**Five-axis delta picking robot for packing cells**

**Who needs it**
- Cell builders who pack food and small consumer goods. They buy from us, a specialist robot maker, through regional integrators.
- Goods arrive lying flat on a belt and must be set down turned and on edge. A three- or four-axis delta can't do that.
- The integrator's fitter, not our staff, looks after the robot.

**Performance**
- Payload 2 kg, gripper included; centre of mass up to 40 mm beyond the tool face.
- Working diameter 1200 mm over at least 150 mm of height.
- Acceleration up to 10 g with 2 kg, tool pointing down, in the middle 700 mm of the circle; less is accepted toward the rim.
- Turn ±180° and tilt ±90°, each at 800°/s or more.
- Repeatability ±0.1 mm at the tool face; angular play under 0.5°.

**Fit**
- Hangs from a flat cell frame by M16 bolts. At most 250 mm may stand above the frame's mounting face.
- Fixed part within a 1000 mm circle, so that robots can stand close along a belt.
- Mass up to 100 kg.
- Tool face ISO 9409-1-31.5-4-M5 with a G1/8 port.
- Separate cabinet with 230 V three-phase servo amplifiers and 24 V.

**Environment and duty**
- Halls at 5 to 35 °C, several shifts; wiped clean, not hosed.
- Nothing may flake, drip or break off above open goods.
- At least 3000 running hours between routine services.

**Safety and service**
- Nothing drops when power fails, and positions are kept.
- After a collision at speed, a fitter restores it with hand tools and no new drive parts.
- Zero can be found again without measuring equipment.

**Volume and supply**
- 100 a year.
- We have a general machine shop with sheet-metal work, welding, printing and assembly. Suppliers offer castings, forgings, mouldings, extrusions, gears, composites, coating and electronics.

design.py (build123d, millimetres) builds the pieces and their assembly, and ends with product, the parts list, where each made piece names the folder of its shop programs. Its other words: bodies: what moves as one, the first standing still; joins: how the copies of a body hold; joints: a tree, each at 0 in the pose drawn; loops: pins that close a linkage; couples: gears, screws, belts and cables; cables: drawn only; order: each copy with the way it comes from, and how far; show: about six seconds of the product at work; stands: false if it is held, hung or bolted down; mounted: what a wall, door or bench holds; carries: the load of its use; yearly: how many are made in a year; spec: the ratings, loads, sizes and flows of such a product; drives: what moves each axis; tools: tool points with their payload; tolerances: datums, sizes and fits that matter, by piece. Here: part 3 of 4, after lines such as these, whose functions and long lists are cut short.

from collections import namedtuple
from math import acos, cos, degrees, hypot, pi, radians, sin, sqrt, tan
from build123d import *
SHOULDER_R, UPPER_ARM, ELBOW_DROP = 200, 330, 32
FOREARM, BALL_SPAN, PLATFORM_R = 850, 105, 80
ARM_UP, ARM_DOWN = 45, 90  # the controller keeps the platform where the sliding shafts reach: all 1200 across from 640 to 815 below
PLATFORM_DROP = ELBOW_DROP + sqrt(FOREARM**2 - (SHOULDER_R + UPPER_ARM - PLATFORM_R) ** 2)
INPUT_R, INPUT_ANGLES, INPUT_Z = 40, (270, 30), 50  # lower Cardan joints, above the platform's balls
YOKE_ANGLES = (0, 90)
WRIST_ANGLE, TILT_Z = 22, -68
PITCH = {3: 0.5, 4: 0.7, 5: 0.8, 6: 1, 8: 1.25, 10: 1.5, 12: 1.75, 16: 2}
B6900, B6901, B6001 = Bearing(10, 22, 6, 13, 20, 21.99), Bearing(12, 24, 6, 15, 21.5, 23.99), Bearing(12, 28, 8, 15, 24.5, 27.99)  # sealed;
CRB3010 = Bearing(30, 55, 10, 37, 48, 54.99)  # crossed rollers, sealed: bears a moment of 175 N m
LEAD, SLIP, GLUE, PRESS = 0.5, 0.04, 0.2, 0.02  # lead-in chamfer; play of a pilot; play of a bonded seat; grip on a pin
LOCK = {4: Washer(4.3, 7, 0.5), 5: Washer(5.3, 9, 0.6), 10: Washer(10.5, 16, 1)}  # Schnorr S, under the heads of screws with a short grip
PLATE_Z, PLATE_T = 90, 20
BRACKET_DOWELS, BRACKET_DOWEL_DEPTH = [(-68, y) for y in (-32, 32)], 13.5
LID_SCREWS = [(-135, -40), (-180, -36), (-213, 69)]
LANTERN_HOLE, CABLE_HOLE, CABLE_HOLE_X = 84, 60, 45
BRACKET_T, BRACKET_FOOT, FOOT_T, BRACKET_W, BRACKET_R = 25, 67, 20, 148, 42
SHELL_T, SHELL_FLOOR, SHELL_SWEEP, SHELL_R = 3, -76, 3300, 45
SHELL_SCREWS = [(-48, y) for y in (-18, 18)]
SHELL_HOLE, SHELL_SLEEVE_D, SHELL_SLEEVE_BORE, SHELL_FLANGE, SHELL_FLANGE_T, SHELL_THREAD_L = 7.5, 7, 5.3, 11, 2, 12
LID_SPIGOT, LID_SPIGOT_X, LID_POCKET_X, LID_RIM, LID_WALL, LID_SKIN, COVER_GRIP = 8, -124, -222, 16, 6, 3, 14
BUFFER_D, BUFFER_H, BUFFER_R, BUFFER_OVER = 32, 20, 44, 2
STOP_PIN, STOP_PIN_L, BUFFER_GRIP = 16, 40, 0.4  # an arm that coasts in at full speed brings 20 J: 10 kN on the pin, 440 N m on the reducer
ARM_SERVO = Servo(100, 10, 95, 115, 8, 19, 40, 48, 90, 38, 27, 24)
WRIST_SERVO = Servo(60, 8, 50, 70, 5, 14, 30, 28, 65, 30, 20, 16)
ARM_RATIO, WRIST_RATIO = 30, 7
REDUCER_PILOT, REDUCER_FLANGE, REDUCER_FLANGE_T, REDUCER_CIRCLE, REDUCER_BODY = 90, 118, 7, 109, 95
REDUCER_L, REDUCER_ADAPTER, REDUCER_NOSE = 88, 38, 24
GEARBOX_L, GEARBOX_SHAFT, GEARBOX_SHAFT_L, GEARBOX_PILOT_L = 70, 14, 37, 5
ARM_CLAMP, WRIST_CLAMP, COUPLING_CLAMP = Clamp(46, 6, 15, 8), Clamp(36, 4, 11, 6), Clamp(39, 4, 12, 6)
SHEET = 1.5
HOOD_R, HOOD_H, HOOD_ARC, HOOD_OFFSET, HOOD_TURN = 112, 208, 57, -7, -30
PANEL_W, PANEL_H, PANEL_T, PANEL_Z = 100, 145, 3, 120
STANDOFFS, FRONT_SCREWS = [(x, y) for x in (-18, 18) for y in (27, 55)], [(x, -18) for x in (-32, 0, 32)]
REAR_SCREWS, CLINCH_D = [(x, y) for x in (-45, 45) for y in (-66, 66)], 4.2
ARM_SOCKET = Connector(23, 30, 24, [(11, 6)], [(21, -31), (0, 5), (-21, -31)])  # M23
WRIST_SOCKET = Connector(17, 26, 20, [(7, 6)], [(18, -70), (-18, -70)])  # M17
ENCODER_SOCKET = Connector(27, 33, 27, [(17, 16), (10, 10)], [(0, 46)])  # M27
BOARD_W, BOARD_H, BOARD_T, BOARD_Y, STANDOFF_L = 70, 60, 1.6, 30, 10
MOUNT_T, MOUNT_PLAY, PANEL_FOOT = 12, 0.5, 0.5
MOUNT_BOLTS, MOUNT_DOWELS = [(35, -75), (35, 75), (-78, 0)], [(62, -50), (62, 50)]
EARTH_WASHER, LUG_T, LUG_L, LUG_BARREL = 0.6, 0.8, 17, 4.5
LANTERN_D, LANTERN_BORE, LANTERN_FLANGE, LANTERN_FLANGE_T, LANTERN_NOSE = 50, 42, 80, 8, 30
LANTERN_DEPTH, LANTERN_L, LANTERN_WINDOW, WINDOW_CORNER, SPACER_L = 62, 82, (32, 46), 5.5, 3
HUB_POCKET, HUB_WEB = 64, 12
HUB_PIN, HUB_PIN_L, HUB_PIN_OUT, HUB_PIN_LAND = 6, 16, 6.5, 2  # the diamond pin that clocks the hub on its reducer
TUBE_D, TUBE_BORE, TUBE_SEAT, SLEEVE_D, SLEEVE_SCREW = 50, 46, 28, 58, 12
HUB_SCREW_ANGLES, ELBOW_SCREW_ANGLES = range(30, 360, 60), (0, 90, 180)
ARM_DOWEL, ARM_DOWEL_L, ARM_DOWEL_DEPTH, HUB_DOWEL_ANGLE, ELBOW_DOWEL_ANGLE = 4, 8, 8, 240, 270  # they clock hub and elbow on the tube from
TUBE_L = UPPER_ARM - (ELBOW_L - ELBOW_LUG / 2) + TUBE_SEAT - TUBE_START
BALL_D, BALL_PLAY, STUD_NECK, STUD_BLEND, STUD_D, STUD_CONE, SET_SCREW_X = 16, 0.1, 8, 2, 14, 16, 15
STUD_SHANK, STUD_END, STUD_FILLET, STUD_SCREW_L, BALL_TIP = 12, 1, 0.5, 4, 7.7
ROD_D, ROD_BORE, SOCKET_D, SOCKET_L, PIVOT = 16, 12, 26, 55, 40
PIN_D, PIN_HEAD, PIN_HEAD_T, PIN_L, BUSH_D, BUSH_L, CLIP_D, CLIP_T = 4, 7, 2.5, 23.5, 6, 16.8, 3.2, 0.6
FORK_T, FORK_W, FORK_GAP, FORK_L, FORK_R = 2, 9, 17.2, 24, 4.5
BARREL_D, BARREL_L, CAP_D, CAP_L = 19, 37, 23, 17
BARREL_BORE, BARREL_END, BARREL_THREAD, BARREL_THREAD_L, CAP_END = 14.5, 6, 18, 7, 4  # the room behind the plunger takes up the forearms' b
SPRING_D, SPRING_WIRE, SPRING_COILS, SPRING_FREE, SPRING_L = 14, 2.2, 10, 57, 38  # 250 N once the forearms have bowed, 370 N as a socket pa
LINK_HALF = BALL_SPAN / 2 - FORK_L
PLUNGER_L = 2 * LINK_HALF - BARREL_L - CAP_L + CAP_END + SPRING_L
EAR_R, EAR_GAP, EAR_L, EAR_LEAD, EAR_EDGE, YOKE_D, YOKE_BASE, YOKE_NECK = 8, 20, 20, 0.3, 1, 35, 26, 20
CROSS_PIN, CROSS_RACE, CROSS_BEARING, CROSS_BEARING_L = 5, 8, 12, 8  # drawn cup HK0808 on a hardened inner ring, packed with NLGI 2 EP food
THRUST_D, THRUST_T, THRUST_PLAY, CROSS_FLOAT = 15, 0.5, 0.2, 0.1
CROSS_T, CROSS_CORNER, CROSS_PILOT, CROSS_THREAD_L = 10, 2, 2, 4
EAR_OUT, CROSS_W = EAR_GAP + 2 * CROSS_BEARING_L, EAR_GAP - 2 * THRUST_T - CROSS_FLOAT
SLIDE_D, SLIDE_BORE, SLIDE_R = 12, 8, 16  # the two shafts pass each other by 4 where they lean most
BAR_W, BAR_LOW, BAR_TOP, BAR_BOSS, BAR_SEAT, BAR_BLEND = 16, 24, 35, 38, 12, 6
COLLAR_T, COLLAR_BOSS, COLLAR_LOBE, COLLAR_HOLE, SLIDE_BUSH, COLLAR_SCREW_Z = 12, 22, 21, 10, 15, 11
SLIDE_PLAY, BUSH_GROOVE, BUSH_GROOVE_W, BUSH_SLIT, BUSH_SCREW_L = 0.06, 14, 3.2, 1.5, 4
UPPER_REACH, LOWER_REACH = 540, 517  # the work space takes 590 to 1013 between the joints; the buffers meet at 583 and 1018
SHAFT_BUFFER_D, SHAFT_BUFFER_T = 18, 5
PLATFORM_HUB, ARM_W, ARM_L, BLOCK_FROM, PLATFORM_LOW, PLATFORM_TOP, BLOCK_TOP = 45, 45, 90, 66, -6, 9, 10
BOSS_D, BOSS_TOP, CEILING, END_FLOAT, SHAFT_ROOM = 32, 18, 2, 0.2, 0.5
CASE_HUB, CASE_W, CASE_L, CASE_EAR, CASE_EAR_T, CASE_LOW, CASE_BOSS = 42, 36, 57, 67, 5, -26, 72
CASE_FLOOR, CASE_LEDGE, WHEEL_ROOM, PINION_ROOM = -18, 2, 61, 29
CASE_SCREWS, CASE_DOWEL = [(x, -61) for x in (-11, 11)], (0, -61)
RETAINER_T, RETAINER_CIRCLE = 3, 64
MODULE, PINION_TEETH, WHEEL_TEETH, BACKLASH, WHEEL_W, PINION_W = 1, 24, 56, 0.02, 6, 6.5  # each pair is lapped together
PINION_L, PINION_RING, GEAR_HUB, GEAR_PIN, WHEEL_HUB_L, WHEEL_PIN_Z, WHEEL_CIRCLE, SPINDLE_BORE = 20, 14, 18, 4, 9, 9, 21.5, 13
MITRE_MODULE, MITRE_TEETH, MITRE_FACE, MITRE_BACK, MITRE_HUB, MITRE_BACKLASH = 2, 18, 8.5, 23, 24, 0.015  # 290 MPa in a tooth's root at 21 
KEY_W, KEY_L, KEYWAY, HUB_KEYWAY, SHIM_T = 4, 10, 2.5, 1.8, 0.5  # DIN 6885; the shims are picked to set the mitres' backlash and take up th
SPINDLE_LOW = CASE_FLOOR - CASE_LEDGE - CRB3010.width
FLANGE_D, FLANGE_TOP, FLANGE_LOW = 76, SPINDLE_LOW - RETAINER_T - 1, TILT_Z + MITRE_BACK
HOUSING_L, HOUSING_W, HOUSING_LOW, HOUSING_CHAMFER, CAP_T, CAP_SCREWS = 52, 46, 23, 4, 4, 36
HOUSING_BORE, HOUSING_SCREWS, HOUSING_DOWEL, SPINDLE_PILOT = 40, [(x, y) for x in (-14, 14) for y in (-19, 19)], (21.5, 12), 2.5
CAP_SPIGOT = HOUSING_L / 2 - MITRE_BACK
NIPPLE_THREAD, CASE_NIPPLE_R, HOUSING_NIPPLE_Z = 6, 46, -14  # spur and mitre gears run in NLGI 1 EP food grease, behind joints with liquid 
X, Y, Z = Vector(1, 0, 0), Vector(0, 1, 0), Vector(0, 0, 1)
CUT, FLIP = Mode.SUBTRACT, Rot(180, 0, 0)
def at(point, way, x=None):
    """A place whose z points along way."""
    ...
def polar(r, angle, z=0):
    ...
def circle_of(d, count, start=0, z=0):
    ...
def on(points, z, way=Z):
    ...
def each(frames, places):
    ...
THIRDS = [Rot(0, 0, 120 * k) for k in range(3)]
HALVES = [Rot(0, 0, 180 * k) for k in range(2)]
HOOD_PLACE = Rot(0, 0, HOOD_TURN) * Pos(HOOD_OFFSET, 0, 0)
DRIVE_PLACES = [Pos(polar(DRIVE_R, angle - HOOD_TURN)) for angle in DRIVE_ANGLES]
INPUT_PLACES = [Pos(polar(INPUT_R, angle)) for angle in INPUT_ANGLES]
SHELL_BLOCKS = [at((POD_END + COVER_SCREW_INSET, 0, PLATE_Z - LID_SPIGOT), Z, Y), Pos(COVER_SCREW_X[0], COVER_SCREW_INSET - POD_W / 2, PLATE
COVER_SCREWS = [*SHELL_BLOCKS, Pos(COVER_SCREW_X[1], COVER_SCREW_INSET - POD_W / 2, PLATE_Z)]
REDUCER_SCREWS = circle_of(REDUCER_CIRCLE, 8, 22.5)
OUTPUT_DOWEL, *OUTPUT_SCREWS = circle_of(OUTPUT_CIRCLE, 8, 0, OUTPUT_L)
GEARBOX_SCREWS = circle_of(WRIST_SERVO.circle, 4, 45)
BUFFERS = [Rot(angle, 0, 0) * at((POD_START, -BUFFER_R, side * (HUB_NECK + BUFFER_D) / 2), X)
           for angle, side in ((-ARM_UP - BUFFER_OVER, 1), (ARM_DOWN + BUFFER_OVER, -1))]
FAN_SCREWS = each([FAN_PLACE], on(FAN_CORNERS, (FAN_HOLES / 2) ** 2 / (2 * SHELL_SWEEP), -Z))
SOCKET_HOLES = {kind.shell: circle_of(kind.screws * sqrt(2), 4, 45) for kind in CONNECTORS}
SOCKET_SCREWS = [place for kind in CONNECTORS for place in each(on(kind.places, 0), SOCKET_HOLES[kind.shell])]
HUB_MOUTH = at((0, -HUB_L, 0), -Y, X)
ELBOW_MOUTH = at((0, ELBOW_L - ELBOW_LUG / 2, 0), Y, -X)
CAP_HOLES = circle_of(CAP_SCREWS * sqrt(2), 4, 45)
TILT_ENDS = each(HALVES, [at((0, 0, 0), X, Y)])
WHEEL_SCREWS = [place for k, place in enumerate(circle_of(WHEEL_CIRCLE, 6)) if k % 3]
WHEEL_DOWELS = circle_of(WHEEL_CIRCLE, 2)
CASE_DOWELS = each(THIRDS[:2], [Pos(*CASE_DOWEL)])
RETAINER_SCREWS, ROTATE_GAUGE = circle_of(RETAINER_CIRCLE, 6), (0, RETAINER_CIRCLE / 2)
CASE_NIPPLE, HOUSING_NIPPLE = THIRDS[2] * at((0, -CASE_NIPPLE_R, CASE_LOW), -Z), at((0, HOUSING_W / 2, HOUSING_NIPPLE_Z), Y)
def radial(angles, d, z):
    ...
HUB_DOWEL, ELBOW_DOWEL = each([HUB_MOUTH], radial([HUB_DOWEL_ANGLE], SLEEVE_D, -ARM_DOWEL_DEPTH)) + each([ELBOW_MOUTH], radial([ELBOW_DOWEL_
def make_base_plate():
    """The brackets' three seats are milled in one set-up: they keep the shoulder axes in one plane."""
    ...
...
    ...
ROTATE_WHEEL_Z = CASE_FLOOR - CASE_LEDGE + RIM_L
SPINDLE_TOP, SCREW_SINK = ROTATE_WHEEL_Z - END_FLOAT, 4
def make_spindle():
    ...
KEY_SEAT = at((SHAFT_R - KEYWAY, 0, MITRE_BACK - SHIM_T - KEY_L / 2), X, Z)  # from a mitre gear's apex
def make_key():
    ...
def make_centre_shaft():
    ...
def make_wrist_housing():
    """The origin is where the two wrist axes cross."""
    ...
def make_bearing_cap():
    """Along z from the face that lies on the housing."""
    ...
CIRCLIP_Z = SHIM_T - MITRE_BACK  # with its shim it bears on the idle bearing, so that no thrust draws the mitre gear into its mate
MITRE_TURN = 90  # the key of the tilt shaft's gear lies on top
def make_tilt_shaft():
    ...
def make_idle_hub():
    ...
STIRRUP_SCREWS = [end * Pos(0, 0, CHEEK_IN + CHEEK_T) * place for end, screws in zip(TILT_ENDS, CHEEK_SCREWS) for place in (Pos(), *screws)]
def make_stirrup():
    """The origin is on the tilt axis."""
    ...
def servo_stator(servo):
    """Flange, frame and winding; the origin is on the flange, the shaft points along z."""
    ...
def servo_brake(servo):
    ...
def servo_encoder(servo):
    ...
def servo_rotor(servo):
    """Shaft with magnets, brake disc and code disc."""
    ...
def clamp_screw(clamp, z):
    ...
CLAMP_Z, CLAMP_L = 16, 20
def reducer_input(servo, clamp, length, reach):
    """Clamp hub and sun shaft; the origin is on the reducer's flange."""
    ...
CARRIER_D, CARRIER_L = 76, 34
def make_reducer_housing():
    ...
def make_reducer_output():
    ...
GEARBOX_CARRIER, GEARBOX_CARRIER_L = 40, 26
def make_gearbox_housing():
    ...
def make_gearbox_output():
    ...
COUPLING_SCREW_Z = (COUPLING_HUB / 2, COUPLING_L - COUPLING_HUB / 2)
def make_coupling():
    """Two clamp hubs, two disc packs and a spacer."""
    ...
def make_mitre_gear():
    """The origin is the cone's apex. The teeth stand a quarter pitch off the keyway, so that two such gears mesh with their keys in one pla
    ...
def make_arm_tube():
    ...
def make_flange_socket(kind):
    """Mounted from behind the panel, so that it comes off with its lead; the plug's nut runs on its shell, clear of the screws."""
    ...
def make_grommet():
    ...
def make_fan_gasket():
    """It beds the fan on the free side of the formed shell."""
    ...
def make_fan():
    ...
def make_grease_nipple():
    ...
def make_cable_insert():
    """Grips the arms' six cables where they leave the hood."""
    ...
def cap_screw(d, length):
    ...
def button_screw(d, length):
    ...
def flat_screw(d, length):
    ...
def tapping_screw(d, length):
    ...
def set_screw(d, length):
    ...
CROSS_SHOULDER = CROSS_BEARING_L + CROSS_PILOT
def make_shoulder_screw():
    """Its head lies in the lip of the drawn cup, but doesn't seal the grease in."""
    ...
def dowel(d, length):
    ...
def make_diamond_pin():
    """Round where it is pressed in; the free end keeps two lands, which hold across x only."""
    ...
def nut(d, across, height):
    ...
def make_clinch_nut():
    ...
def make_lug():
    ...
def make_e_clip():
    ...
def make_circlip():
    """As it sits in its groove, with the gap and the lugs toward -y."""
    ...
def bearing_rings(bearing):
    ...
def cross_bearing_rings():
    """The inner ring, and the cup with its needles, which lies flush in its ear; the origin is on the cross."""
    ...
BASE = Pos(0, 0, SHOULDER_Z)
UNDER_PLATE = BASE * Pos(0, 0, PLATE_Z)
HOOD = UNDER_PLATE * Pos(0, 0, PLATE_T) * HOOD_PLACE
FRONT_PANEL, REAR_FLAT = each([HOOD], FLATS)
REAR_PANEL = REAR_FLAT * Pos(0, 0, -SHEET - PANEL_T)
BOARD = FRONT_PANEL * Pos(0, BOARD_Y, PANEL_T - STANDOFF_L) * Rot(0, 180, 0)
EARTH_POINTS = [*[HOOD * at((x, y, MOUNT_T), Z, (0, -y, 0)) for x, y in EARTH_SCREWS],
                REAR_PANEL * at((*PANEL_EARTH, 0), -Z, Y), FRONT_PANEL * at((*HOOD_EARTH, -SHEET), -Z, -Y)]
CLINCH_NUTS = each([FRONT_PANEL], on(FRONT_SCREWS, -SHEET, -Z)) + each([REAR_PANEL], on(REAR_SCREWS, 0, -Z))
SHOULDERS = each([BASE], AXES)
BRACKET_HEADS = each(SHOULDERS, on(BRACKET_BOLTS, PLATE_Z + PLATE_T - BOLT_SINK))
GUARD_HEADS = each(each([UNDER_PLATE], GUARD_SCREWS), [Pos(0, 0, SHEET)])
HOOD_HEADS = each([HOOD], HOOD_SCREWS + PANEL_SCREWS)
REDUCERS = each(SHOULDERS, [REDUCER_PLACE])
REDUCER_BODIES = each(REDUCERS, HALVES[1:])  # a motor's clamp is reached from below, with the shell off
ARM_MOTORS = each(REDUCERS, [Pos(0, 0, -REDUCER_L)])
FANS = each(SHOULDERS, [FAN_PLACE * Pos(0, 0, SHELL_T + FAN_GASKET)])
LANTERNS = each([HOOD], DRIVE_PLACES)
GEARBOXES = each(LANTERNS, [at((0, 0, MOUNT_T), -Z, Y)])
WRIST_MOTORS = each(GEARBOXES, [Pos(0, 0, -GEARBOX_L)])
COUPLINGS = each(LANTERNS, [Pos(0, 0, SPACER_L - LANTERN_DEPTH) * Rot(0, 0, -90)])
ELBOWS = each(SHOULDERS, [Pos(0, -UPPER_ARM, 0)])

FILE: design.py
ARM_DOWELS = each(SHOULDERS, [HUB_DOWEL, Pos(0, -UPPER_ARM, 0) * ELBOW_DOWEL])
ARM_TUBES = each(SHOULDERS, [HUB_MOUTH * Pos(0, 0, -TUBE_SEAT)])
PLATFORM = BASE * Pos(0, 0, -PLATFORM_DROP)
WRIST = PLATFORM * Rot(0, 0, WRIST_ANGLE)
TILT = WRIST * Pos(0, 0, TILT_Z)
BALL_PAIR = [at((side * BALL_SPAN / 2, 0, 0), X * side) for side in (-1, 1)]
ELBOW_BALLS = each(each(ELBOWS, [Pos(0, 0, -ELBOW_DROP)]), BALL_PAIR)
PLATFORM_BALLS = each(each(each([PLATFORM], THIRDS), [Pos(0, -PLATFORM_R, 0)]), BALL_PAIR)


def way(place, direction=Z):
    """A direction of a place, in the product's frame."""
    return (place * Pos(direction)).position - place.position


RODS = [at(top.position, top.position - low.position, way(top)) for top, low in zip(ELBOW_BALLS, PLATFORM_BALLS)]
SOCKETS = each(RODS, [Pos(), Pos(0, 0, -FOREARM) * FLIP])
LINK_MIDDLES = each(RODS[1::2], [Pos(-BALL_SPAN / 2, 0, -z) for z in (PIVOT, FOREARM - PIVOT)])
LINKS = LINK_MIDDLES[:4] + each(LINK_MIDDLES[4:], HALVES[1:])
FORKS = each(each(LINKS, HALVES), [Pos(-BALL_SPAN / 2, 0, 0)])
PIVOT_PINS = each(LINK_MIDDLES, [at((side * BALL_SPAN / 2, -FORK_GAP / 2 - FORK_T, 0), -Y, X * -side) for side in (-1, 1)])
BARRELS = each(LINKS, [at((LINK_HALF, 0, 0), -X)])
PLUNGERS = each(LINKS, [at((-LINK_HALF, 0, 0), X)])


def meshing(angle, wanted):
    """The turn nearest to the wanted one at which a pinion at this angle meshes with its wheel."""
    step = 360 / PINION_TEETH
    exact = angle + 180 + ((angle - WRIST_ANGLE) * WHEEL_TEETH / 360 - 0.5) * step
    return exact + round((wanted - exact) / step) * step


TOP_JOINTS = [place.position for place in each([BASE * HOOD_PLACE], DRIVE_PLACES)]
LOW_JOINTS = [(PLATFORM * place * Pos(0, 0, INPUT_Z)).position for place in INPUT_PLACES]
SHAFT_WAYS = [(top - low).normalized() for top, low in zip(TOP_JOINTS, LOW_JOINTS)]
YOKE_PINS = [polar(1, meshing(angle, wanted)) for angle, wanted in zip(INPUT_ANGLES, YOKE_ANGLES)]
HUB_PINS = [up.cross(pin).normalized() for up, pin in zip(SHAFT_WAYS, YOKE_PINS)]
DRIVE_YOKES = [at(joint, Z, pin) for joint, pin in zip(TOP_JOINTS, YOKE_PINS)]
INPUT_YOKES = [at(joint, -Z, pin) for joint, pin in zip(LOW_JOINTS, YOKE_PINS)]
UPPER_HUBS = [at(joint, -up, pin) for joint, up, pin in zip(TOP_JOINTS, SHAFT_WAYS, HUB_PINS)]
LOWER_HUBS = [at(joint, up, pin) for joint, up, pin in zip(LOW_JOINTS, SHAFT_WAYS, HUB_PINS)]
CROSSES = [at(joints[j], YOKE_PINS[j].cross(HUB_PINS[j]), YOKE_PINS[j]) for j in range(2) for joints in (TOP_JOINTS, LOW_JOINTS)]
COLLARS = [place for upper, lower in zip(UPPER_HUBS, LOWER_HUBS) for place in (upper * Pos(0, 0, UPPER_REACH) * FLIP, lower * Rot(0, 0, 90) * Pos(0, 0, LOWER_REACH) * FLIP)]
ROD_SEAT = BAR_BOSS - BAR_SEAT
SHAFT_BUFFERS = [place for z in (BAR_BOSS, LOWER_REACH - COLLAR_T - SHAFT_BUFFER_T) for place in circle_of(2 * SLIDE_R, 2, 90, z)]  # on the lower rods
PINION_MIDDLES = each(INPUT_YOKES, [Pos(0, 0, INPUT_Z - PINION_PIN_Z)])
PINIONS = [PINION_MIDDLES[0] * FLIP * Pos(0, 0, -PINION_L / 2), PINION_MIDDLES[1] * Pos(0, 0, -PINION_L / 2)]
MITRES = [TILT, TILT * TILT_ENDS[0] * Rot(0, 0, MITRE_TURN)]
CROSS_PINS = [*PINION_MIDDLES, WRIST * Pos(0, 0, TILT_WHEEL_Z + WHEEL_PIN_Z)]
CAPS = each(each([TILT], TILT_ENDS), [Pos(0, 0, HOUSING_L / 2)])

RETAINER = PLATFORM * Pos(0, 0, SPINDLE_LOW - RETAINER_T)
NIPPLES = [PLATFORM * CASE_NIPPLE, TILT * HOUSING_NIPPLE]
SMALL_BEARINGS = [*each(LANTERNS, [Pos(0, 0, -LANTERN_L), Pos(0, 0, -LANTERN_DEPTH - B6900.width)]),  # 1 to 4
                  *each(each([PLATFORM], INPUT_PLACES), [Pos(0, 0, CASE_FLOOR - B6900.width)])]  # 5 and 6
INPUT_BEARINGS = each(each([PLATFORM], INPUT_PLACES), [Pos(0, 0, CEILING)])
SHIMS = each([*MITRES, TILT * TILT_ENDS[1]], [Pos(0, 0, MITRE_BACK - SHIM_T)])
TILT_BEARINGS = [WRIST * Pos(0, 0, TOP_BEARING_Z), *each(CAPS, [Pos(0, 0, -CAP_SPIGOT)])]

if __name__ == "__main__":
    def copies(piece, frames, places=(Pos(),)):
        return [place * piece for place in each(frames, places)]

    small_inner, small_outer = bearing_rings(B6900)
    tilt_inner, tilt_outer = bearing_rings(B6901)
    mitre_inner, mitre_outer = bearing_rings(B6001)
    spindle_inner, spindle_outer = bearing_rings(CRB3010)
    cross_inner, cross_outer = cross_bearing_rings()
    sleeve_screws = (each([HUB_MOUTH], radial(HUB_SCREW_ANGLES, SLEEVE_D, -SLEEVE_SCREW))
                     + each([Pos(0, -UPPER_ARM, 0) * ELBOW_MOUTH], radial(ELBOW_SCREW_ANGLES, SLEEVE_D, -SLEEVE_SCREW)))
    stud_screws = [at((0, -(STUD_SHANK + PRESS) / 2 - STUD_SCREW_L, 0), -Y, X)]
    stud_pair = [Pos(side * SET_SCREW_X, 0, 0) for side in (-1, 1)]
    stud_lines = each(ELBOWS, [Pos(0, 0, -ELBOW_DROP)]) + each(each([PLATFORM], THIRDS), [Pos(0, -PLATFORM_R, 0)])

    assembly = Compound(children=[
        UNDER_PLATE * make_base_plate(),  # Base plate-1
        *copies(make_bracket(), SHOULDERS),  # Drive bracket
        *copies(dowel(8, 24), SHOULDERS, on(BRACKET_DOWELS, PLATE_Z - 11)),  # Bracket dowel
        *copies(tube(*LOCK[10]), BRACKET_HEADS),  # Bracket lock washer
        *copies(cap_screw(10, 25), BRACKET_HEADS, [Pos(0, 0, LOCK[10].thickness)]),  # Bracket bolt
        *copies(dowel(STOP_PIN, STOP_PIN_L), each(SHOULDERS, BUFFERS), [Pos(0, 0, BUFFER_H - STOP_PIN_L)]),  # Stop pin
        *copies(tube(STOP_PIN - BUFFER_GRIP, BUFFER_D, BUFFER_H), SHOULDERS, BUFFERS),  # Stop buffer
        *copies(make_reducer_housing(), REDUCER_BODIES),  # Reducer housing
        *copies(make_reducer_output(), REDUCERS),  # Reducer output
        *copies(reducer_input(ARM_SERVO, ARM_CLAMP, REDUCER_L, CARRIER_L / 2 + 0.5), REDUCER_BODIES),  # Reducer input
        *copies(cap_screw(6, 20), REDUCER_BODIES, [clamp_screw(ARM_CLAMP, CLAMP_Z - REDUCER_L)]),  # Reducer clamp screw
        *copies(cap_screw(5, 25), each(REDUCERS, REDUCER_SCREWS), [Pos(0, 0, BRACKET_T - 6)]),  # Reducer screw
        *copies(servo_stator(ARM_SERVO), ARM_MOTORS),  # Arm stator
        *copies(servo_rotor(ARM_SERVO), ARM_MOTORS),  # Arm rotor
        *copies(servo_brake(ARM_SERVO), ARM_MOTORS),  # Arm brake
        *copies(servo_encoder(ARM_SERVO), ARM_MOTORS),  # Arm encoder
        *copies(cap_screw(8, 25), each(ARM_MOTORS, [FLIP]), circle_of(ARM_SERVO.circle, 4, 45, ARM_SERVO.flange)),  # Arm motor screw
        *copies(make_pod_lid(), SHOULDERS),  # Pod lid
        *copies(cap_screw(6, 20), SHOULDERS, on(LID_SCREWS, PLATE_Z - LID_SPIGOT, -Z)),  # Lid screw
        *copies(make_pod_shell(), SHOULDERS),  # Pod shell
        *copies(make_shell_block(), SHOULDERS, SHELL_BLOCKS),  # Shell block
        *copies(make_fan_gasket(), FANS),  # Fan gasket
        *copies(make_fan(), FANS),  # Pod fan
        *copies(tapping_screw(4.2, 13), SHOULDERS, FAN_SCREWS),  # Fan screw
        *copies(cap_screw(3, 20), each(SHOULDERS, COVER_SCREWS), [Pos(0, 0, COVER_GRIP)]),  # Cover screw
        *copies(make_shell_sleeve(), SHOULDERS, on(SHELL_SCREWS, SHELL_FLOOR)),  # Shell sleeve
        *copies(button_screw(5, 16), SHOULDERS, on(SHELL_SCREWS, SHELL_FLOOR - SHELL_FLANGE_T, -Z)),  # Shell screw
        UNDER_PLATE * make_guard(),  # Centre guard-1
        *copies(tube(*LOCK[5]), GUARD_HEADS),  # Guard lock washer
        *copies(button_screw(5, 10), GUARD_HEADS, [Pos(0, 0, LOCK[5].thickness)]),  # Guard screw
        *copies(make_grommet(), [UNDER_PLATE], GROMMETS),  # Grommet
        HOOD * make_drive_mount(),  # Drive mount-1
        *copies(dowel(6, 20), [HOOD], on(MOUNT_DOWELS, -10)),  # Mount dowel
        *copies(cap_screw(8, 25), [HOOD], on(MOUNT_BOLTS, MOUNT_T)),  # Mount bolt
        *copies(tube(5.3, 10, EARTH_WASHER), EARTH_POINTS),  # Earth washer
        *copies(make_lug(), EARTH_POINTS, [Pos(0, 0, EARTH_WASHER)]),  # Earth lug
        *copies(cap_screw(5, 25), EARTH_POINTS[:2], [Pos(0, 0, EARTH_WASHER + LUG_T)]),  # Earth screw
        *copies(dowel(5, 12), [place * Pos(0, 0, -wall) for place, wall in zip(EARTH_POINTS[2:], (PANEL_T, SHEET))]),  # Earth stud
        *copies(nut(5, 8, 4.7), EARTH_POINTS[2:], [Pos(0, 0, EARTH_WASHER + LUG_T)]),  # Earth nut
        HOOD * Pos(CABLE_HOLE_X, 0, MOUNT_T) * make_cable_insert(),  # Cable insert-1
        *copies(make_gearbox_housing(), GEARBOXES),  # Gearbox housing
        *copies(make_gearbox_output(), GEARBOXES),  # Gearbox output
        *copies(reducer_input(WRIST_SERVO, WRIST_CLAMP, GEARBOX_L, GEARBOX_CARRIER_L + 2.5), GEARBOXES),  # Gearbox input
        *copies(cap_screw(4, 16), GEARBOXES, [clamp_screw(WRIST_CLAMP, CLAMP_Z - GEARBOX_L)]),  # Gearbox clamp screw
        *copies(servo_stator(WRIST_SERVO), WRIST_MOTORS),  # Wrist stator
        *copies(servo_rotor(WRIST_SERVO), WRIST_MOTORS),  # Wrist rotor
        *copies(servo_brake(WRIST_SERVO), WRIST_MOTORS),  # Wrist brake
        *copies(servo_encoder(WRIST_SERVO), WRIST_MOTORS),  # Wrist encoder
        *copies(cap_screw(5, 16), each(WRIST_MOTORS, [FLIP]), circle_of(WRIST_SERVO.circle, 4, 45, WRIST_SERVO.flange)),  # Wrist motor screw
        *copies(make_lantern(), LANTERNS),  # Lantern
        *copies(cap_screw(5, 30), each(LANTERNS, GEARBOX_SCREWS), [at((0, 0, -LANTERN_FLANGE_T), -Z)]),  # Lantern screw
        *copies(make_spacer(), LANTERNS, [Pos(0, 0, -LANTERN_DEPTH)]),  # Yoke spacer
        *copies(make_coupling(), COUPLINGS),  # Servo coupling
        *copies(cap_screw(4, 16), COUPLINGS, [clamp_screw(COUPLING_CLAMP, z) for z in COUPLING_SCREW_Z]),  # Coupling screw
        HOOD * make_hood_wall(),  # Hood wall-1
        HOOD * Pos(0, 0, HOOD_H - SHEET) * make_hood_top(),  # Hood top-1
        *copies(tube(*LOCK[4]), HOOD_HEADS),  # Hood lock washer
        *copies(button_screw(4, 10), HOOD_HEADS, [Pos(0, 0, LOCK[4].thickness)]),  # Hood screw
        FRONT_PANEL * make_battery_panel(),  # Battery panel-1
        REAR_PANEL * make_socket_panel(),  # Socket panel-1
        *copies(make_clinch_nut(), CLINCH_NUTS),  # Panel nut
        *copies(flat_screw(3, 8), [FRONT_PANEL], on(FRONT_SCREWS, PANEL_T)),  # Front panel screw
        *copies(button_screw(3, 6), [REAR_FLAT], on(REAR_SCREWS, 0)),  # Rear panel screw
        *copies(tube(3, CLINCH_D, STANDOFF_L), [FRONT_PANEL], on(STANDOFFS, PANEL_T, -Z)),  # Board standoff
        BOARD * make_battery_board(),  # Battery board-1
        *copies(button_screw(3, 6), [BOARD], on(BOARD_HOLES, BOARD_T)),  # Board screw
        *copies(make_flange_socket(ARM_SOCKET), [REAR_PANEL], on(ARM_SOCKET.places, 0)),  # Flange socket
        *copies(make_flange_socket(WRIST_SOCKET), [REAR_PANEL], on(WRIST_SOCKET.places, 0)),  # Wrist socket
        *copies(make_flange_socket(ENCODER_SOCKET), [REAR_PANEL], on(ENCODER_SOCKET.places, 0)),  # Encoder socket
        *copies(button_screw(3, 6), [REAR_PANEL * Pos(0, 0, PANEL_T)], SOCKET_SCREWS),  # Socket screw
        *copies(make_shoulder_hub(), SHOULDERS),  # Shoulder hub
        *copies(make_diamond_pin(), REDUCERS, [OUTPUT_DOWEL * Pos(0, 0, -HUB_PIN_OUT)]),  # Hub dowel
        *copies(cap_screw(6, 20), each(REDUCERS, OUTPUT_SCREWS), [Pos(0, 0, HUB_WEB)]),  # Hub screw
        *copies(make_arm_tube(), ARM_TUBES),  # Arm tube
        *copies(make_hub_insert(), ARM_TUBES),  # Hub insert
        *copies(make_elbow_insert(), ELBOWS, [ELBOW_MOUTH * Pos(0, 0, -TUBE_SEAT)]),  # Elbow insert
        *copies(make_elbow_head(), ELBOWS),  # Elbow head
        *copies(dowel(ARM_DOWEL, ARM_DOWEL_L), ARM_DOWELS, [Pos(0, 0, (TUBE_BORE - SLEEVE_D) / 2)]),  # Arm dowel
        *copies(button_screw(4, 12), SHOULDERS, sleeve_screws),  # Sleeve screw
        *copies(make_elbow_stud(), ELBOW_BALLS),  # Elbow ball stud
        *copies(make_platform_stud(), PLATFORM_BALLS),  # Platform ball stud
        *copies(set_screw(4, STUD_SCREW_L), each(stud_lines, stud_pair), stud_screws),  # Stud set screw
        *copies(tube(ROD_BORE, ROD_D, FOREARM - 2 * SOCKET_L), RODS, [Pos(0, 0, SOCKET_L - FOREARM)]),  # Forearm tube
        *copies(make_ball_socket(), SOCKETS),  # Ball socket
        *copies(make_ball_cup(), SOCKETS, [Rot(0, 90, 0)]),  # Ball cup
        *copies(make_pivot_bush(), SOCKETS, [at((0, -BUSH_L / 2, -PIVOT), Y)]),  # Pivot bush
        *copies(make_spring_fork(), FORKS),  # Spring fork
        *copies(button_screw(4, 8), FORKS, [at((FORK_L - FORK_T, 0, 0), -X)]),  # Fork screw
        *copies(make_pivot_pin(), PIVOT_PINS),  # Pivot pin
        *copies(make_e_clip(), PIVOT_PINS, [Pos(0, 0, PIN_GROOVE - CLIP_T - 0.02)]),  # Pivot clip
        *copies(make_spring_barrel(), BARRELS),  # Spring barrel
        *copies(make_spring_cap(), BARRELS, [Pos(0, 0, BARREL_L)]),  # Spring cap
        *copies(make_spring_plunger(), PLUNGERS),  # Spring plunger
        *copies(make_link_spring(), PLUNGERS, [Pos(0, 0, PLUNGER_L - SPRING_L)]),  # Link spring
        *copies(make_drive_yoke(), DRIVE_YOKES),  # Drive yoke
        *copies(make_cross(), CROSSES),  # Cardan cross
        *copies(cross_inner, CROSSES, CROSS_ARMS),  # Cross bearing inner
        *copies(cross_outer, CROSSES, CROSS_ARMS),  # Cross bearing outer
        *copies(tube(CROSS_RACE + THRUST_PLAY, THRUST_D, THRUST_T), CROSSES, CROSS_ARMS),  # Cross washer
        *copies(make_shoulder_screw(), each(CROSSES, CROSS_ARMS), [Pos(0, 0, CROSS_BEARING_L)]),  # Cross screw
        *copies(make_upper_hub(), UPPER_HUBS),  # Upper shaft hub
        *copies(make_lower_hub(), LOWER_HUBS),  # Lower shaft hub
        *copies(tube(SLIDE_BORE, SLIDE_D, UPPER_REACH - ROD_SEAT), UPPER_HUBS, circle_of(2 * SLIDE_R, 2, 0, ROD_SEAT)),  # Upper shaft rod
        *copies(tube(SLIDE_BORE, SLIDE_D, LOWER_REACH - ROD_SEAT), LOWER_HUBS, circle_of(2 * SLIDE_R, 2, 90, ROD_SEAT)),  # Lower shaft rod
        *copies(tube(SLIDE_D - BUFFER_GRIP, SHAFT_BUFFER_D, SHAFT_BUFFER_T), LOWER_HUBS, SHAFT_BUFFERS),  # Shaft buffer
        *copies(make_collar(), COLLARS),  # Guide collar
        *copies(make_slide_bush(), COLLARS, COLLAR_BUSHES),  # Slide bush
        *copies(set_screw(3, BUSH_SCREW_L), COLLARS, COLLAR_SCREWS),  # Bush set screw
        *copies(make_input_yoke(), INPUT_YOKES),  # Input yoke
        *copies(make_pinion(), PINIONS),  # Pinion
        PLATFORM * make_platform(),  # Platform-1
        PLATFORM * make_gear_case(),  # Gear case-1
        *copies(dowel(4, 10), each([PLATFORM], CASE_DOWELS), [Pos(0, 0, PLATFORM_LOW - 4.5)]),  # Case dowel
        *copies(cap_screw(4, 12), each([PLATFORM], THIRDS), on(CASE_SCREWS, PLATFORM_LOW - CASE_EAR_T, -Z)),  # Case screw
        *copies(small_inner, SMALL_BEARINGS),  # Bearing inner
        *copies(small_outer, SMALL_BEARINGS),  # Bearing outer
        *copies(tilt_inner, INPUT_BEARINGS),  # Input bearing inner
        *copies(tilt_outer, INPUT_BEARINGS),  # Input bearing outer
        *copies(tilt_inner, TILT_BEARINGS),  # Tilt bearing inner
        *copies(tilt_outer, TILT_BEARINGS),  # Tilt bearing outer
        WRIST * Pos(0, 0, FLANGE_LOW) * mitre_inner,  # Mitre bearing inner-1
        WRIST * Pos(0, 0, FLANGE_LOW) * mitre_outer,  # Mitre bearing outer-1
        WRIST * Pos(0, 0, SPINDLE_LOW) * spindle_inner,  # Spindle bearing inner-1
        WRIST * Pos(0, 0, SPINDLE_LOW) * spindle_outer,  # Spindle bearing outer-1
        RETAINER * make_bearing_retainer(),  # Bearing retainer-1
        *copies(flat_screw(3, 8), each([RETAINER], RETAINER_SCREWS), [FLIP]),  # Retainer screw
        *copies(make_grease_nipple(), NIPPLES),  # Grease nipple
        WRIST * make_spindle(),  # Wrist spindle-1
        WRIST * Pos(0, 0, ROTATE_WHEEL_Z) * make_rotate_wheel(),  # Rotate wheel-1
        *copies(flat_screw(3, 12), [WRIST * Pos(0, 0, ROTATE_WHEEL_Z + WHEEL_W)], WHEEL_SCREWS),  # Wheel screw
        *copies(dowel(3, 10), [WRIST], each([Pos(0, 0, SPINDLE_TOP - 5)], WHEEL_DOWELS) + on([HOUSING_DOWEL], FLANGE_LOW - 3.5)),  # Wrist dowel
        WRIST * make_centre_shaft(),  # Centre shaft-1
        WRIST * Pos(0, 0, TILT_WHEEL_Z) * make_tilt_wheel(),  # Tilt wheel-1
        *copies(make_mitre_gear(), MITRES),  # Mitre gear
        *copies(make_key(), MITRES, [KEY_SEAT]),  # Gear key
        *copies(tube(2 * SHAFT_R + 0.1, 2 * SHAFT_RING, SHIM_T), SHIMS),  # Gear shim
        *copies(dowel(GEAR_PIN, GEAR_HUB), CROSS_PINS, [at((-GEAR_HUB / 2, 0, 0), X)]),  # Gear pin
        TILT * make_wrist_housing(),  # Wrist housing-1
        *copies(cap_screw(3, 12), [WRIST], on(HOUSING_SCREWS, FLANGE_TOP - SCREW_SINK)),  # Housing screw
        *copies(make_bearing_cap(), CAPS),  # Bearing cap
        *copies(flat_screw(3, 10), each(CAPS, CAP_HOLES), [Pos(0, 0, CAP_T)]),  # Cap screw
        TILT * TILT_ENDS[0] * make_tilt_shaft(),  # Tilt shaft-1
        TILT * TILT_ENDS[0] * Pos(0, 0, CIRCLIP_Z) * make_circlip(),  # Tilt circlip-1
        TILT * TILT_ENDS[1] * make_idle_hub(),  # Idle hub-1
        TILT * make_stirrup(),  # Stirrup-1
        *copies(button_screw(4, 8), [TILT], STIRRUP_SCREWS),  # Stirrup screw
    ])


# ---------------------------------------------------------------- product
def some(name, *numbers):
    return [f"{name}-{n}" for n in numbers]


def nth(k, **counts):
    """The copies that belong to the k-th of several like groups; a name's underscores are spaces."""
    return [f"{name.replace('_', ' ')}-{k * count + n + 1}" for name, count in counts.items() for n in range(count)]


def spot(place, point=(0, 0, 0)):
    return (place * Pos(*point)).position


def made(name, material, finish, **more):
    return {name: {"folder": name.lower().replace(" ", "_"), "material": material, "finish": finish, **more}}


def unit(bought, material, pieces):
    return {name: {"bought": bought, "material": material, "finish": finish, "grams": grams, **(more[0] if more else {})}
            for name, (finish, grams, *more) in pieces.items()}


def threads(places, d, depth, pitch=None, male=False):
    return [{"male": male, "d": d, "pitch": pitch or PITCH[d], "from": spot(place), "to": spot(place, (0, 0, -depth))} for place in places]


def clamp_threads(clamp, heights):
    return {"threads": threads([clamp_screw(clamp, z) * Pos(0, 0, -clamp.seat - 0.75) for z in heights], clamp.screw, sqrt(clamp.d**2 / 4 - clamp.offset**2) - 0.75)}


def motor_threads(servo, length):
    return threads(each([at((0, 0, -length), -Z, X)], circle_of(servo.circle, 4, 45)), servo.screw, 2.5 * servo.screw)


def connector(bought, name, kind, grams):
    return unit(bought, "zinc", {name: ("dark grey paint", grams, {"threads": threads(SOCKET_HOLES[kind.shell], 3, 3)})})


def lock_washer(name, d, material, finish, grams):
    bore, outside, thickness = LOCK[d]
    return unit(f"ribbed lock washer Schnorr S {d}, {bore:g} x {outside:g} x {thickness:g}", material, {name: (finish, grams)})


def carbon(name, outside, bore, length, plies=""):
    return unit(f"carbon fibre tube {outside} x {bore} x {length:g}{plies}", "carbon fibre", {name: ("#343434 plastic", round(pi / 4 * (outside**2 - bore**2) * length * 0.00155))})


ALU, STRONG_ALU, STAINLESS, GEAR_STEEL = "aluminium 6061-T6", "aluminium 7075-T6", "stainless steel 303", "case-hardening steel 16MnCr5"
TORSION_PLIES = ", ground, two thirds of its plies at 45 degrees"
BLACK, RED, BRIGHT = "#0c0c0c paint", "#d8100c paint", "polished aluminium"

STANDARD = {  # threads on the drives and on whatever moves get medium threadlocker, pressed pins, studs and mitres retaining compound
    "Bracket dowel": "ISO2338 8x24", "Bracket bolt": "ISO4762 M10x25", "Reducer clamp screw": "ISO4762 M6x20",
    "Reducer screw": "ISO4762 M5x25", "Arm motor screw": "ISO4762 M8x25", "Lid screw": "ISO4762 M6x20", "Shell screw": "ISO7380 M5x16",
    "Cover screw": "ISO4762 M3x20", "Guard screw": "ISO7380 M5x10", "Mount dowel": "ISO2338 6x20", "Mount bolt": "ISO4762 M8x25", "Earth screw": "ISO4762 M5x25",
    "Earth stud": "STUD M5x12", "Earth nut": "ISO4032 M5",
    "Gearbox clamp screw": "ISO4762 M4x16", "Wrist motor screw": "ISO4762 M5x16", "Lantern screw": "ISO4762 M5x30",
    "Coupling screw": "ISO4762 M4x16", "Hood screw": "ISO7380 M4x10", "Panel nut": "CLINCH M3", "Front panel screw": "ISO10642 M3x8", "Rear panel screw": "ISO7380 M3x6",
    "Board standoff": "STANDOFF M3x10", "Board screw": "ISO7380 M3x6", "Socket screw": "ISO7380 M3x6",
    "Hub screw": "ISO4762 M6x20", "Sleeve screw": "ISO7380 M4x12", "Stud set screw": "ISO4026 M4x4", "Fork screw": "ISO7380 M4x8",
    "Pivot clip": "DIN6799 3.2", "Bush set screw": "ISO4026 M3x4", "Case dowel": "ISO2338 4x10", "Case screw": "ISO4762 M4x12",
    "Bearing inner": "BEARING 6900", "Bearing outer": "BEARING 6900", "Tilt bearing inner": "BEARING 6901", "Tilt bearing outer": "BEARING 6901",
    "Input bearing inner": "BEARING 6901", "Input bearing outer": "BEARING 6901",
    "Mitre bearing inner": "BEARING 6001", "Mitre bearing outer": "BEARING 6001", "Retainer screw": "ISO10642 M3x8", "Arm dowel": "ISO2338 4x8",
    "Wheel screw": "ISO10642 M3x12", "Wrist dowel": "ISO2338 3x10", "Housing screw": "ISO4762 M3x12",
    "Cap screw": "ISO10642 M3x10", "Stirrup screw": "ISO7380 M4x8", "Fan screw": "TAPPING 4.2x13"}
pieces = {
    **made("Base plate", "mild steel S235", BLACK), **made("Drive bracket", ALU, BLACK), **made("Pod lid", ALU, RED),
    **made("Pod shell", "ABS", "#f2f2f0 plastic"), **made("Shell block", ALU, "aluminium"), **made("Centre guard", "steel DC01", RED),
    **made("Drive mount", ALU, "aluminium"), **made("Lantern", ALU, "aluminium"), **made("Yoke spacer", STAINLESS, "stainless steel"),
    **made("Hood wall", "steel DC01", BLACK), **made("Hood top", "steel DC01", BLACK),
    **made("Battery panel", "aluminium 5052-H32", "#303030 paint"), **made("Socket panel", "aluminium 5052-H32", "#303030 paint"),
    **made("Battery board", "FR4", "green plastic"),
    **made("Shoulder hub", ALU, BLACK), **made("Hub insert", ALU, "aluminium"), **made("Elbow insert", ALU, "aluminium"), **made("Elbow head", ALU, BLACK),
    **made("Elbow ball stud", "stainless steel 420", "stainless steel"), **made("Platform ball stud", "stainless steel 420", "stainless steel"),
    **made("Ball socket", STRONG_ALU, BRIGHT), **made("Ball cup", "phenolic laminate", "#c89a6a plastic"), **made("Pivot bush", "acetal (POM)", "white plastic"),
    **made("Spring fork", "stainless steel 304", "stainless steel"), **made("Pivot pin", STAINLESS, "stainless steel"),
    **made("Spring barrel", ALU, BRIGHT, threads=threads([Pos(0, 0, BARREL_TOP)], BARREL_THREAD, BARREL_THREAD_L - 2, 1, True)),
    **made("Spring cap", ALU, BRIGHT, threads=threads([FLIP], BARREL_THREAD, CAP_THREAD_L, 1)),
    **made("Spring plunger", STAINLESS, "stainless steel"), **made("Link spring", "spring steel", "steel"),
    **made("Drive yoke", STAINLESS, "stainless steel"), **made("Input yoke", STAINLESS, "stainless steel"), **made("Cardan cross", STAINLESS, "stainless steel"),
    **made("Upper shaft hub", STRONG_ALU, "aluminium"), **made("Lower shaft hub", STRONG_ALU, "aluminium"),
    **made("Guide collar", ALU, "#70747a paint"), **made("Slide bush", "acetal (POM)", "dark grey plastic"),
    **made("Platform", ALU, BLACK), **made("Gear case", ALU, BLACK), **made("Wrist spindle", STRONG_ALU, BLACK), **made("Wrist housing", ALU, BLACK),
    **made("Bearing cap", ALU, BLACK), **made("Bearing retainer", ALU, BLACK), **made("Stirrup", ALU, BLACK),
    **made("Pinion", GEAR_STEEL, "steel"), **made("Rotate wheel", GEAR_STEEL, "steel"), **made("Tilt wheel", GEAR_STEEL, "steel"),
    **made("Centre shaft", "alloy steel 42CrMo4", "steel"), **made("Tilt shaft", "alloy steel 42CrMo4", "blackened steel"), **made("Idle hub", STAINLESS, "stainless steel"),
    **made("Shell sleeve", STAINLESS, "stainless steel"),
    **{name: {"bought": size} for name, size in STANDARD.items()},
    **unit("AC servo motor 230 V 1 kW, 3.18 N m, 3000 rpm, 100 frame, with 24 V brake and 17-bit absolute encoder", "steel", {
        "Arm stator": ("black paint", 2700), "Arm rotor": ("steel", 950), "Arm brake": ("dark grey paint", 900), "Arm encoder": ("black plastic", 250)}),
    **unit("planetary reducer 30:1, size 90, flange output with bearing and lip seal, 130 N m, 500 N m in an emergency stop", "steel", {
        "Reducer housing": ("steel", 2500, {"threads": threads(REDUCER_SCREWS, 5, REDUCER_FLANGE_T) + motor_threads(ARM_SERVO, REDUCER_L)}),
        "Reducer output": ("steel", 1200, {"threads": threads(OUTPUT_SCREWS, 6, 11)}),
        "Reducer input": ("steel", 300, clamp_threads(ARM_CLAMP, [CLAMP_Z - REDUCER_L]))}),
    **unit("AC servo motor 230 V 400 W, 1.27 N m, 3000 rpm, 60 frame, with 24 V brake and 17-bit absolute encoder", "steel", {
        "Wrist stator": ("black paint", 850), "Wrist rotor": ("steel", 300), "Wrist brake": ("dark grey paint", 400), "Wrist encoder": ("black plastic", 100)}),
    **unit("planetary gearbox 7:1, size 60, sealed, 40 N m", "steel", {
        "Gearbox housing": ("aluminium", 700, {"threads": threads(GEARBOX_SCREWS, 5, 13) + motor_threads(WRIST_SERVO, GEARBOX_L)}),
        "Gearbox output": ("steel", 300), "Gearbox input": ("steel", 130, clamp_threads(WRIST_CLAMP, [CLAMP_Z - GEARBOX_L]))}),
    **unit("disc servo coupling 39 x 48, clamp hubs 10 and 14, 10 N m", "aluminium", {"Servo coupling": ("aluminium", 120, clamp_threads(COUPLING_CLAMP, COUPLING_SCREW_Z))}),
    **unit("mitre gear, module 2, 18 teeth, bore 12 with keyway, case-hardened and ground", "steel", {"Mitre gear": ("steel", 42)}),
    **unit("parallel key DIN 6885 A 4 x 4 x 10", "steel", {"Gear key": ("steel", 1.1)}),
    **unit("precision shim 12 x 15 x 0.5", "steel", {"Gear shim": ("steel", 0.2)}),
    **unit("circlip DIN 471 12 x 1", "spring steel", {"Tilt circlip": ("blackened steel", 0.5, {"flexible": True})}),
    **unit("crossed roller bearing CRBH 3010 UU, preloaded, 30 x 55 x 10", "steel", {"Spindle bearing inner": ("steel", 45), "Spindle bearing outer": ("steel", 75)}),
    **unit("flush grease nipple DIN 3405 A M6", "steel", {"Grease nipple": ("stainless steel", 2, {"threads": threads([Pos()], NIPPLE_THREAD, 6, male=True)})}),
    **unit("drawn cup needle bearing HK0808 with inner ring JR5x8x8, 5 x 12 x 8", "steel", {"Cross bearing inner": ("steel", 1.9), "Cross bearing outer": ("steel", 2.7)}),
    **unit("self-lubricating polymer thrust washer 8 x 15 x 0.5", "PA6-GF30", {"Cross washer": ("dark grey plastic", 0.1)}),
    **unit("low-head socket shoulder screw 5 x 10, M4", "stainless steel", {
        "Cross screw": ("stainless steel", 2.6, {"threads": threads([Pos(0, 0, -CROSS_SHOULDER)], 4, CROSS_THREAD_L, male=True)})}),
    **unit("hardened dowel pin ISO 8734 16 x 40", "steel", {"Stop pin": ("steel", 62)}),
    **unit("hardened diamond locating pin 6 x 16, shank m6, lands g6", "steel", {"Hub dowel": ("steel", 3)}),
    **unit("hardened dowel pin ISO 8734 4 x 18", "steel", {"Gear pin": ("steel", 1.8)}),
    **unit("polyurethane sleeve 32 x 20, 95 Shore A, for a 16 pin", "rubber", {"Stop buffer": ("black rubber", 15)}),
    **unit("cellular polyurethane buffer ring 12 x 18 x 5", "rubber", {"Shaft buffer": ("black rubber", 0.5)}),
    **unit("axial fan 60 x 60 x 15, 24 V 2.5 W, 35 m3/h, lead with plug", "PBT-GF30", {"Pod fan": ("black plastic", 40)}),
    **unit("silicone gasket for a 60 fan, 1.5 thick", "silicone", {"Fan gasket": ("black rubber", 2)}),
    **unit("slit rubber cable insert for a 60 hole, 3 x 8 and 3 x 6", "rubber", {"Cable insert": ("black rubber", 45)}),
    **unit("serrated lock washer DIN 6798 A 5.3", "steel", {"Earth washer": ("zinc steel", 0.2)}),
    **lock_washer("Bracket lock washer", 10, "steel", "blackened steel", 0.9), **lock_washer("Guard lock washer", 5, "stainless steel", "stainless steel", 0.2),
    **lock_washer("Hood lock washer", 4, "stainless steel", "stainless steel", 0.1),
    **unit("crimp ring terminal M5 for 2.5 mm2", "copper", {"Earth lug": ("zinc steel", 1)}),
    **unit("slit rubber grommet for a 26 hole", "rubber", {"Grommet": ("black rubber", 2)}),
    **connector("M23 power flange connector, 6 crimp pins, 630 V 28 A", "Flange socket", ARM_SOCKET, 60),
    **connector("M17 power flange connector, 6 crimp pins, 630 V 14 A", "Wrist socket", WRIST_SOCKET, 35),
    **connector("M27 signal flange connector, 26 crimp pins, 150 V 8 A", "Encoder socket", ENCODER_SOCKET, 70),
    **carbon("Arm tube", TUBE_D, TUBE_BORE, TUBE_L), **carbon("Forearm tube", ROD_D, ROD_BORE, FOREARM - 2 * SOCKET_L),
    **carbon("Upper shaft rod", SLIDE_D, SLIDE_BORE, UPPER_REACH - ROD_SEAT, TORSION_PLIES), **carbon("Lower shaft rod", SLIDE_D, SLIDE_BORE, LOWER_REACH - ROD_SEAT, TORSION_PLIES)}
for name, size in STANDARD.items():
    if size.startswith(("ISO7380", "ISO10642", "DIN6799")) or name in ("Stud set screw", "Case screw", "Housing screw"):
        pieces[name]["finish"] = "stainless steel"
pieces["Bush set screw"]["finish"], pieces["Front panel screw"]["finish"] = "brass", "blackened steel"

bodies, joins, joints, loops, couples, drives = {"base": ["Base plate-1"]}, [], [], [], [], []


def join(kind, firsts, seconds):
    """Joins in pairs; a single second takes all the firsts."""
    joins.extend([a, b, kind] for a, b in zip(firsts, seconds * len(firsts) if len(seconds) == 1 else seconds))


def joint(name, kind, parent, child, place, axis, **more):
    joints.append({"name": name, "type": kind, "on": parent, "moves": child, "at": place, "axis": axis, **more})


def put(names, come=None, travel=40, **more):
    return {"put": names, **({"from": come, "travel": travel} if come else {}), **more}


def group(name, steps, come, travel=40):
    return [{"group": name, "steps": steps}, put(["@" + name], come, travel)]


def singly(names, places, travel=20):
    """One step for each screw or pin, along its own axis."""
    return [put([name], way(place), travel) for name, place in zip(names, places)]


def bearing(number, name="Bearing"):
    return [f"{name} inner-{number}", f"{name} outer-{number}"]


join("weld", ["Hood top-1"], ["Hood wall-1"])  # TIG corner seam, ground flush
join("press", nth(0, Mount_dowel=2, Bracket_dowel=6), ["Base plate-1"])
join("press", nth(0, Board_standoff=4), ["Battery panel-1"])
join("press", some("Panel nut", 1, 2, 3) + ["Earth stud-2"], ["Hood wall-1"])
join("press", some("Panel nut", 4, 5, 6, 7) + ["Earth stud-1"], ["Socket panel-1"])
join("press", ["Cable insert-1"], ["Drive mount-1"])
join("snap", nth(0, Grommet=3), ["Centre guard-1"])

# The three arms with their parallelograms
ROD_NAMES = [f"forearm {k + 1}{side}" for k in range(3) for side in "ab"]
for k, shoulder in enumerate(SHOULDERS):
    n, axis = k + 1, way(shoulder, X)
    bodies[f"upper arm {n}"] = nth(k, Shoulder_hub=1, Reducer_output=1, Hub_dowel=1, Hub_screw=7, Arm_tube=1, Hub_insert=1, Elbow_insert=1, Elbow_head=1,
                                   Arm_dowel=2, Sleeve_screw=9, Elbow_ball_stud=2, Stud_set_screw=2)
    bodies[f"arm rotor {n}"] = nth(k, Arm_rotor=1, Reducer_input=1, Reducer_clamp_screw=1)
    joint(f"shoulder {n}", "hinge", "base", f"upper arm {n}", spot(shoulder), axis, range=[-ARM_UP, ARM_DOWN])
    joint(f"arm motor {n}", "hinge", "base", f"arm rotor {n}", spot(ARM_MOTORS[k]), axis)
    couples.append({"follows": f"arm motor {n}", "drive": f"shoulder {n}", "ratio": ARM_RATIO, "between": nth(k, Reducer_input=1, Reducer_output=1), "unit": True})
    drives.append({"joint": f"shoulder {n}", "by": nth(k, Arm_stator=1, Arm_rotor=1), "rated": 85, "peak": 250, "speed": 600, "brake": True})
    join("press", nth(k, Stop_pin=2), nth(k, Drive_bracket=1))
    join("press", nth(k, Stop_buffer=2), nth(k, Stop_pin=2))
    join("press", nth(k, Hub_dowel=1), nth(k, Shoulder_hub=1))
    join("press", nth(k, Arm_dowel=2), nth(k, Shoulder_hub=1, Elbow_head=1))
    join("press", nth(k, Elbow_ball_stud=2), nth(k, Elbow_head=1))
    join("glue", nth(k, Shell_block=2), nth(k, Pod_shell=1))
    join("clamp", nth(k, Reducer_input=1), nth(k, Arm_rotor=1))
    join("glue", nth(k, Shoulder_hub=1, Elbow_head=1, Hub_insert=1, Elbow_insert=1), nth(k, Arm_tube=1))
for r, name in enumerate(ROD_NAMES):
    bodies[name] = nth(r, Forearm_tube=1, Ball_socket=2, Ball_cup=2, Pivot_bush=2)
    joint(name.replace("forearm", "elbow"), "ball", f"upper arm {r // 2 + 1}", name, spot(ELBOW_BALLS[r]), way(RODS[r]))
    if r != 1:
        loops.append({"between": [name, "platform"], "at": spot(PLATFORM_BALLS[r]), "axis": way(RODS[r]), "type": "ball"})
    join("glue", nth(r, Ball_socket=2), nth(r, Forearm_tube=1))
    join("press", nth(r, Ball_cup=2, Pivot_bush=2), 2 * nth(r, Ball_socket=2))
joint("platform ball", "ball", ROD_NAMES[1], "platform", spot(PLATFORM_BALLS[1]), way(RODS[1]))
for m, link in enumerate(LINKS):
    name, (first, second) = f"spring link {m + 1}", ROD_NAMES[m // 2 * 2:][:2]
    bodies[name] = nth(m, Spring_barrel=1, Spring_cap=1, Spring_plunger=1, Link_spring=1, Spring_fork=2, Fork_screw=2, Pivot_pin=2, Pivot_clip=2)
    first_pivot, second_pivot = (spot(rod, (0, 0, -(PIVOT, FOREARM - PIVOT)[m % 2])) for rod in RODS[m // 2 * 2:][:2])
    joint(f"link pivot {m + 1}", "hinge", first, name, first_pivot, way(link, Y))
    loops += [{"between": [name, second], "at": second_pivot + way(link, Y) * side * BUSH_L / 3, "axis": way(link, Y)} for side in (-1, 1)]

# Platform and wrist
bodies["platform"] = (["Platform-1", "Gear case-1", "Bearing retainer-1", "Spindle bearing outer-1", "Tilt bearing outer-1", "Grease nipple-1"]
                      + nth(0, Platform_ball_stud=6, Case_dowel=2, Case_screw=6, Retainer_screw=6, Input_bearing_outer=2) + nth(1, Stud_set_screw=6) + some("Bearing outer", 5, 6))
bodies["wrist"] = (["Wrist spindle-1", "Rotate wheel-1", "Wrist housing-1", "Spindle bearing inner-1", "Mitre bearing outer-1", "Grease nipple-2"]
                   + some("Tilt bearing outer", 2, 3) + nth(0, Wheel_screw=4, Wrist_dowel=3, Housing_screw=4, Bearing_cap=2, Cap_screw=8))
bodies["centre shaft"] = ["Centre shaft-1", "Mitre bearing inner-1", "Gear pin-3"] + nth(0, Mitre_gear=1, Gear_key=1, Gear_shim=1)
bodies["tilt wheel"] = ["Tilt wheel-1", "Tilt bearing inner-1"]
bodies["stirrup"] = (["Stirrup-1", "Tilt shaft-1", "Idle hub-1", "Tilt circlip-1", "Gear shim-3"] + nth(1, Mitre_gear=1, Gear_key=1, Gear_shim=1) + nth(0, Stirrup_screw=6)
                     + some("Tilt bearing inner", 2, 3))
joint("rotate", "hinge", "platform", "wrist", spot(WRIST, (0, 0, SPINDLE_LOW)), Z, range=[-180 - WRIST_ANGLE, 180 - WRIST_ANGLE])
joint("tilt", "hinge", "wrist", "stirrup", spot(TILT), way(TILT, X), range=[-90, 90])
joint("centre shaft", "hinge", "wrist", "centre shaft", spot(WRIST, (0, 0, FLANGE_LOW)), Z)
joint("tilt wheel", "hinge", "platform", "tilt wheel", spot(WRIST, (0, 0, TOP_BEARING_Z)), Z)
loops += [{"between": ["tilt wheel", "centre shaft"], "at": spot(CROSS_PINS[2], (side * SHAFT_RING, 0, 0)), "axis": way(WRIST, X)} for side in (-1, 1)]
SPUR_RATIO = WHEEL_TEETH / PINION_TEETH
couples += [{"follows": "centre shaft", "drive": "tilt", "ratio": -1, "between": some("Mitre gear", 1, 2)},
            {"follows": "rotate pinion", "drive": "rotate", "ratio": -SPUR_RATIO, "between": ["Pinion-1", "Rotate wheel-1"]},
            {"follows": "tilt pinion", "drive": "tilt wheel", "ratio": -SPUR_RATIO, "between": ["Pinion-2", "Tilt wheel-1"]}]
drives += [{"joint": "rotate", "by": nth(0, Wrist_stator=1, Wrist_rotor=1), "rated": 11, "peak": 21, "speed": 1100, "brake": True},
           {"joint": "tilt", "by": nth(1, Wrist_stator=1, Wrist_rotor=1), "rated": 11, "peak": 21, "speed": 900, "brake": True, "with": "rotate"}]
join("press", nth(0, Case_dowel=2, Platform_ball_stud=6), ["Platform-1"])
join("press", nth(0, Wrist_dowel=3, Spindle_bearing_inner=1, Mitre_bearing_outer=1), ["Wrist spindle-1"])
join("press", nth(0, Gear_pin=3), ["Input yoke-1", "Input yoke-2", "Centre shaft-1"])
join("press", nth(0, Bearing_outer=6, Input_bearing_outer=2), 2 * ["Lantern-1"] + 2 * ["Lantern-2"] + 2 * ["Gear case-1"] + 2 * ["Platform-1"])
join("press", nth(0, Bearing_inner=6, Input_bearing_inner=2), 2 * ["Drive yoke-1"] + 2 * ["Drive yoke-2"] + 2 * ["Input yoke-1", "Input yoke-2"])
join("press", nth(0, Tilt_bearing_outer=3, Spindle_bearing_outer=1), ["Platform-1", "Bearing cap-1", "Bearing cap-2", "Gear case-1"])
join("press", ["Mitre bearing inner-1", "Mitre gear-1"], ["Centre shaft-1"])
join("press", some("Tilt bearing inner", 2, 3) + ["Mitre gear-2"], ["Tilt shaft-1"])
join("snap", ["Tilt circlip-1"], ["Tilt shaft-1"])

# The two sliding Cardan shafts
SHAFT_L = (TOP_JOINTS[0] - LOW_JOINTS[0]).length
SHAFT_IN, SHAFT_OUT = UPPER_REACH + BAR_BOSS + SHAFT_BUFFER_T - SHAFT_L, UPPER_REACH + LOWER_REACH - COLLAR_T - COLLAR_BOSS - SHAFT_BUFFER_T - SHAFT_L
for j, axis in enumerate(("rotate", "tilt")):
    top, low, up = TOP_JOINTS[j], LOW_JOINTS[j], SHAFT_WAYS[j]
    eyes = [nth(4 * j + e, Cross_bearing_outer=2) for e in range(4)]
    bodies[f"{axis} rotor"] = nth(j, Wrist_rotor=1, Gearbox_input=1, Gearbox_clamp_screw=1)
    bodies[f"{axis} drive yoke"] = nth(j, Drive_yoke=1, Gearbox_output=1, Servo_coupling=1, Coupling_screw=2, Yoke_spacer=1, Bearing_inner=2) + eyes[0]
    bodies[f"{axis} upper cross"] = nth(2 * j, Cardan_cross=1, Cross_bearing_inner=4, Cross_washer=4, Cross_screw=4)
    bodies[f"{axis} upper shaft"] = nth(j, Upper_shaft_hub=1, Upper_shaft_rod=2) + nth(2 * j, Guide_collar=1, Slide_bush=2, Bush_set_screw=2) + eyes[1]
    bodies[f"{axis} lower shaft"] = nth(j, Lower_shaft_hub=1, Lower_shaft_rod=2, Shaft_buffer=4) + nth(2 * j + 1, Guide_collar=1, Slide_bush=2, Bush_set_screw=2) + eyes[3]
    bodies[f"{axis} lower cross"] = nth(2 * j + 1, Cardan_cross=1, Cross_bearing_inner=4, Cross_washer=4, Cross_screw=4)
    bodies[f"{axis} pinion"] = nth(j, Input_yoke=1, Pinion=1, Gear_pin=1, Input_bearing_inner=1) + nth(j + 4, Bearing_inner=1) + eyes[2]
    joint(f"{axis} motor", "hinge", "base", f"{axis} rotor", spot(WRIST_MOTORS[j]), Z)
    joint(f"{axis} drive yoke", "hinge", "base", f"{axis} drive yoke", top + Z * DRIVE_SHOULDER, Z)
    joint(f"{axis} upper cross", "hinge", f"{axis} drive yoke", f"{axis} upper cross", top, YOKE_PINS[j])
    joint(f"{axis} upper shaft", "hinge", f"{axis} upper cross", f"{axis} upper shaft", top, HUB_PINS[j])
    joint(f"{axis} slide", "slide", f"{axis} upper shaft", f"{axis} lower shaft", (top + low) / 2, -up, range=[SHAFT_IN, SHAFT_OUT])
    joint(f"{axis} lower cross", "hinge", f"{axis} lower shaft", f"{axis} lower cross", low, HUB_PINS[j])
    joint(f"{axis} pinion", "hinge", "platform", f"{axis} pinion", low - Z * INPUT_SHOULDER, Z)
    loops += [{"between": [f"{axis} lower cross", f"{axis} pinion"], "at": low + YOKE_PINS[j] * side * (EAR_GAP + EAR_OUT) / 4, "axis": YOKE_PINS[j]} for side in (-1, 1)]
    couples.append({"follows": f"{axis} motor", "drive": f"{axis} drive yoke", "ratio": WRIST_RATIO, "between": nth(j, Gearbox_input=1, Gearbox_output=1), "unit": True})
    join("clamp", nth(j, Gearbox_input=1) + 2 * nth(j, Servo_coupling=1), nth(j, Wrist_rotor=1, Gearbox_output=1, Drive_yoke=1))
    for eye, yoke in zip(eyes, nth(j, Drive_yoke=1, Upper_shaft_hub=1, Input_yoke=1, Lower_shaft_hub=1)):
        join("press", eye, [yoke])
    for half, collar in (("Upper", 2 * j), ("Lower", 2 * j + 1)):
        for holder in nth(j, **{f"{half}_shaft_hub": 1}) + nth(collar, Guide_collar=1):
            join("glue", nth(j, **{f"{half}_shaft_rod": 2}), [holder])
    join("press", nth(j, Shaft_buffer=4), 2 * nth(j, Lower_shaft_rod=2))
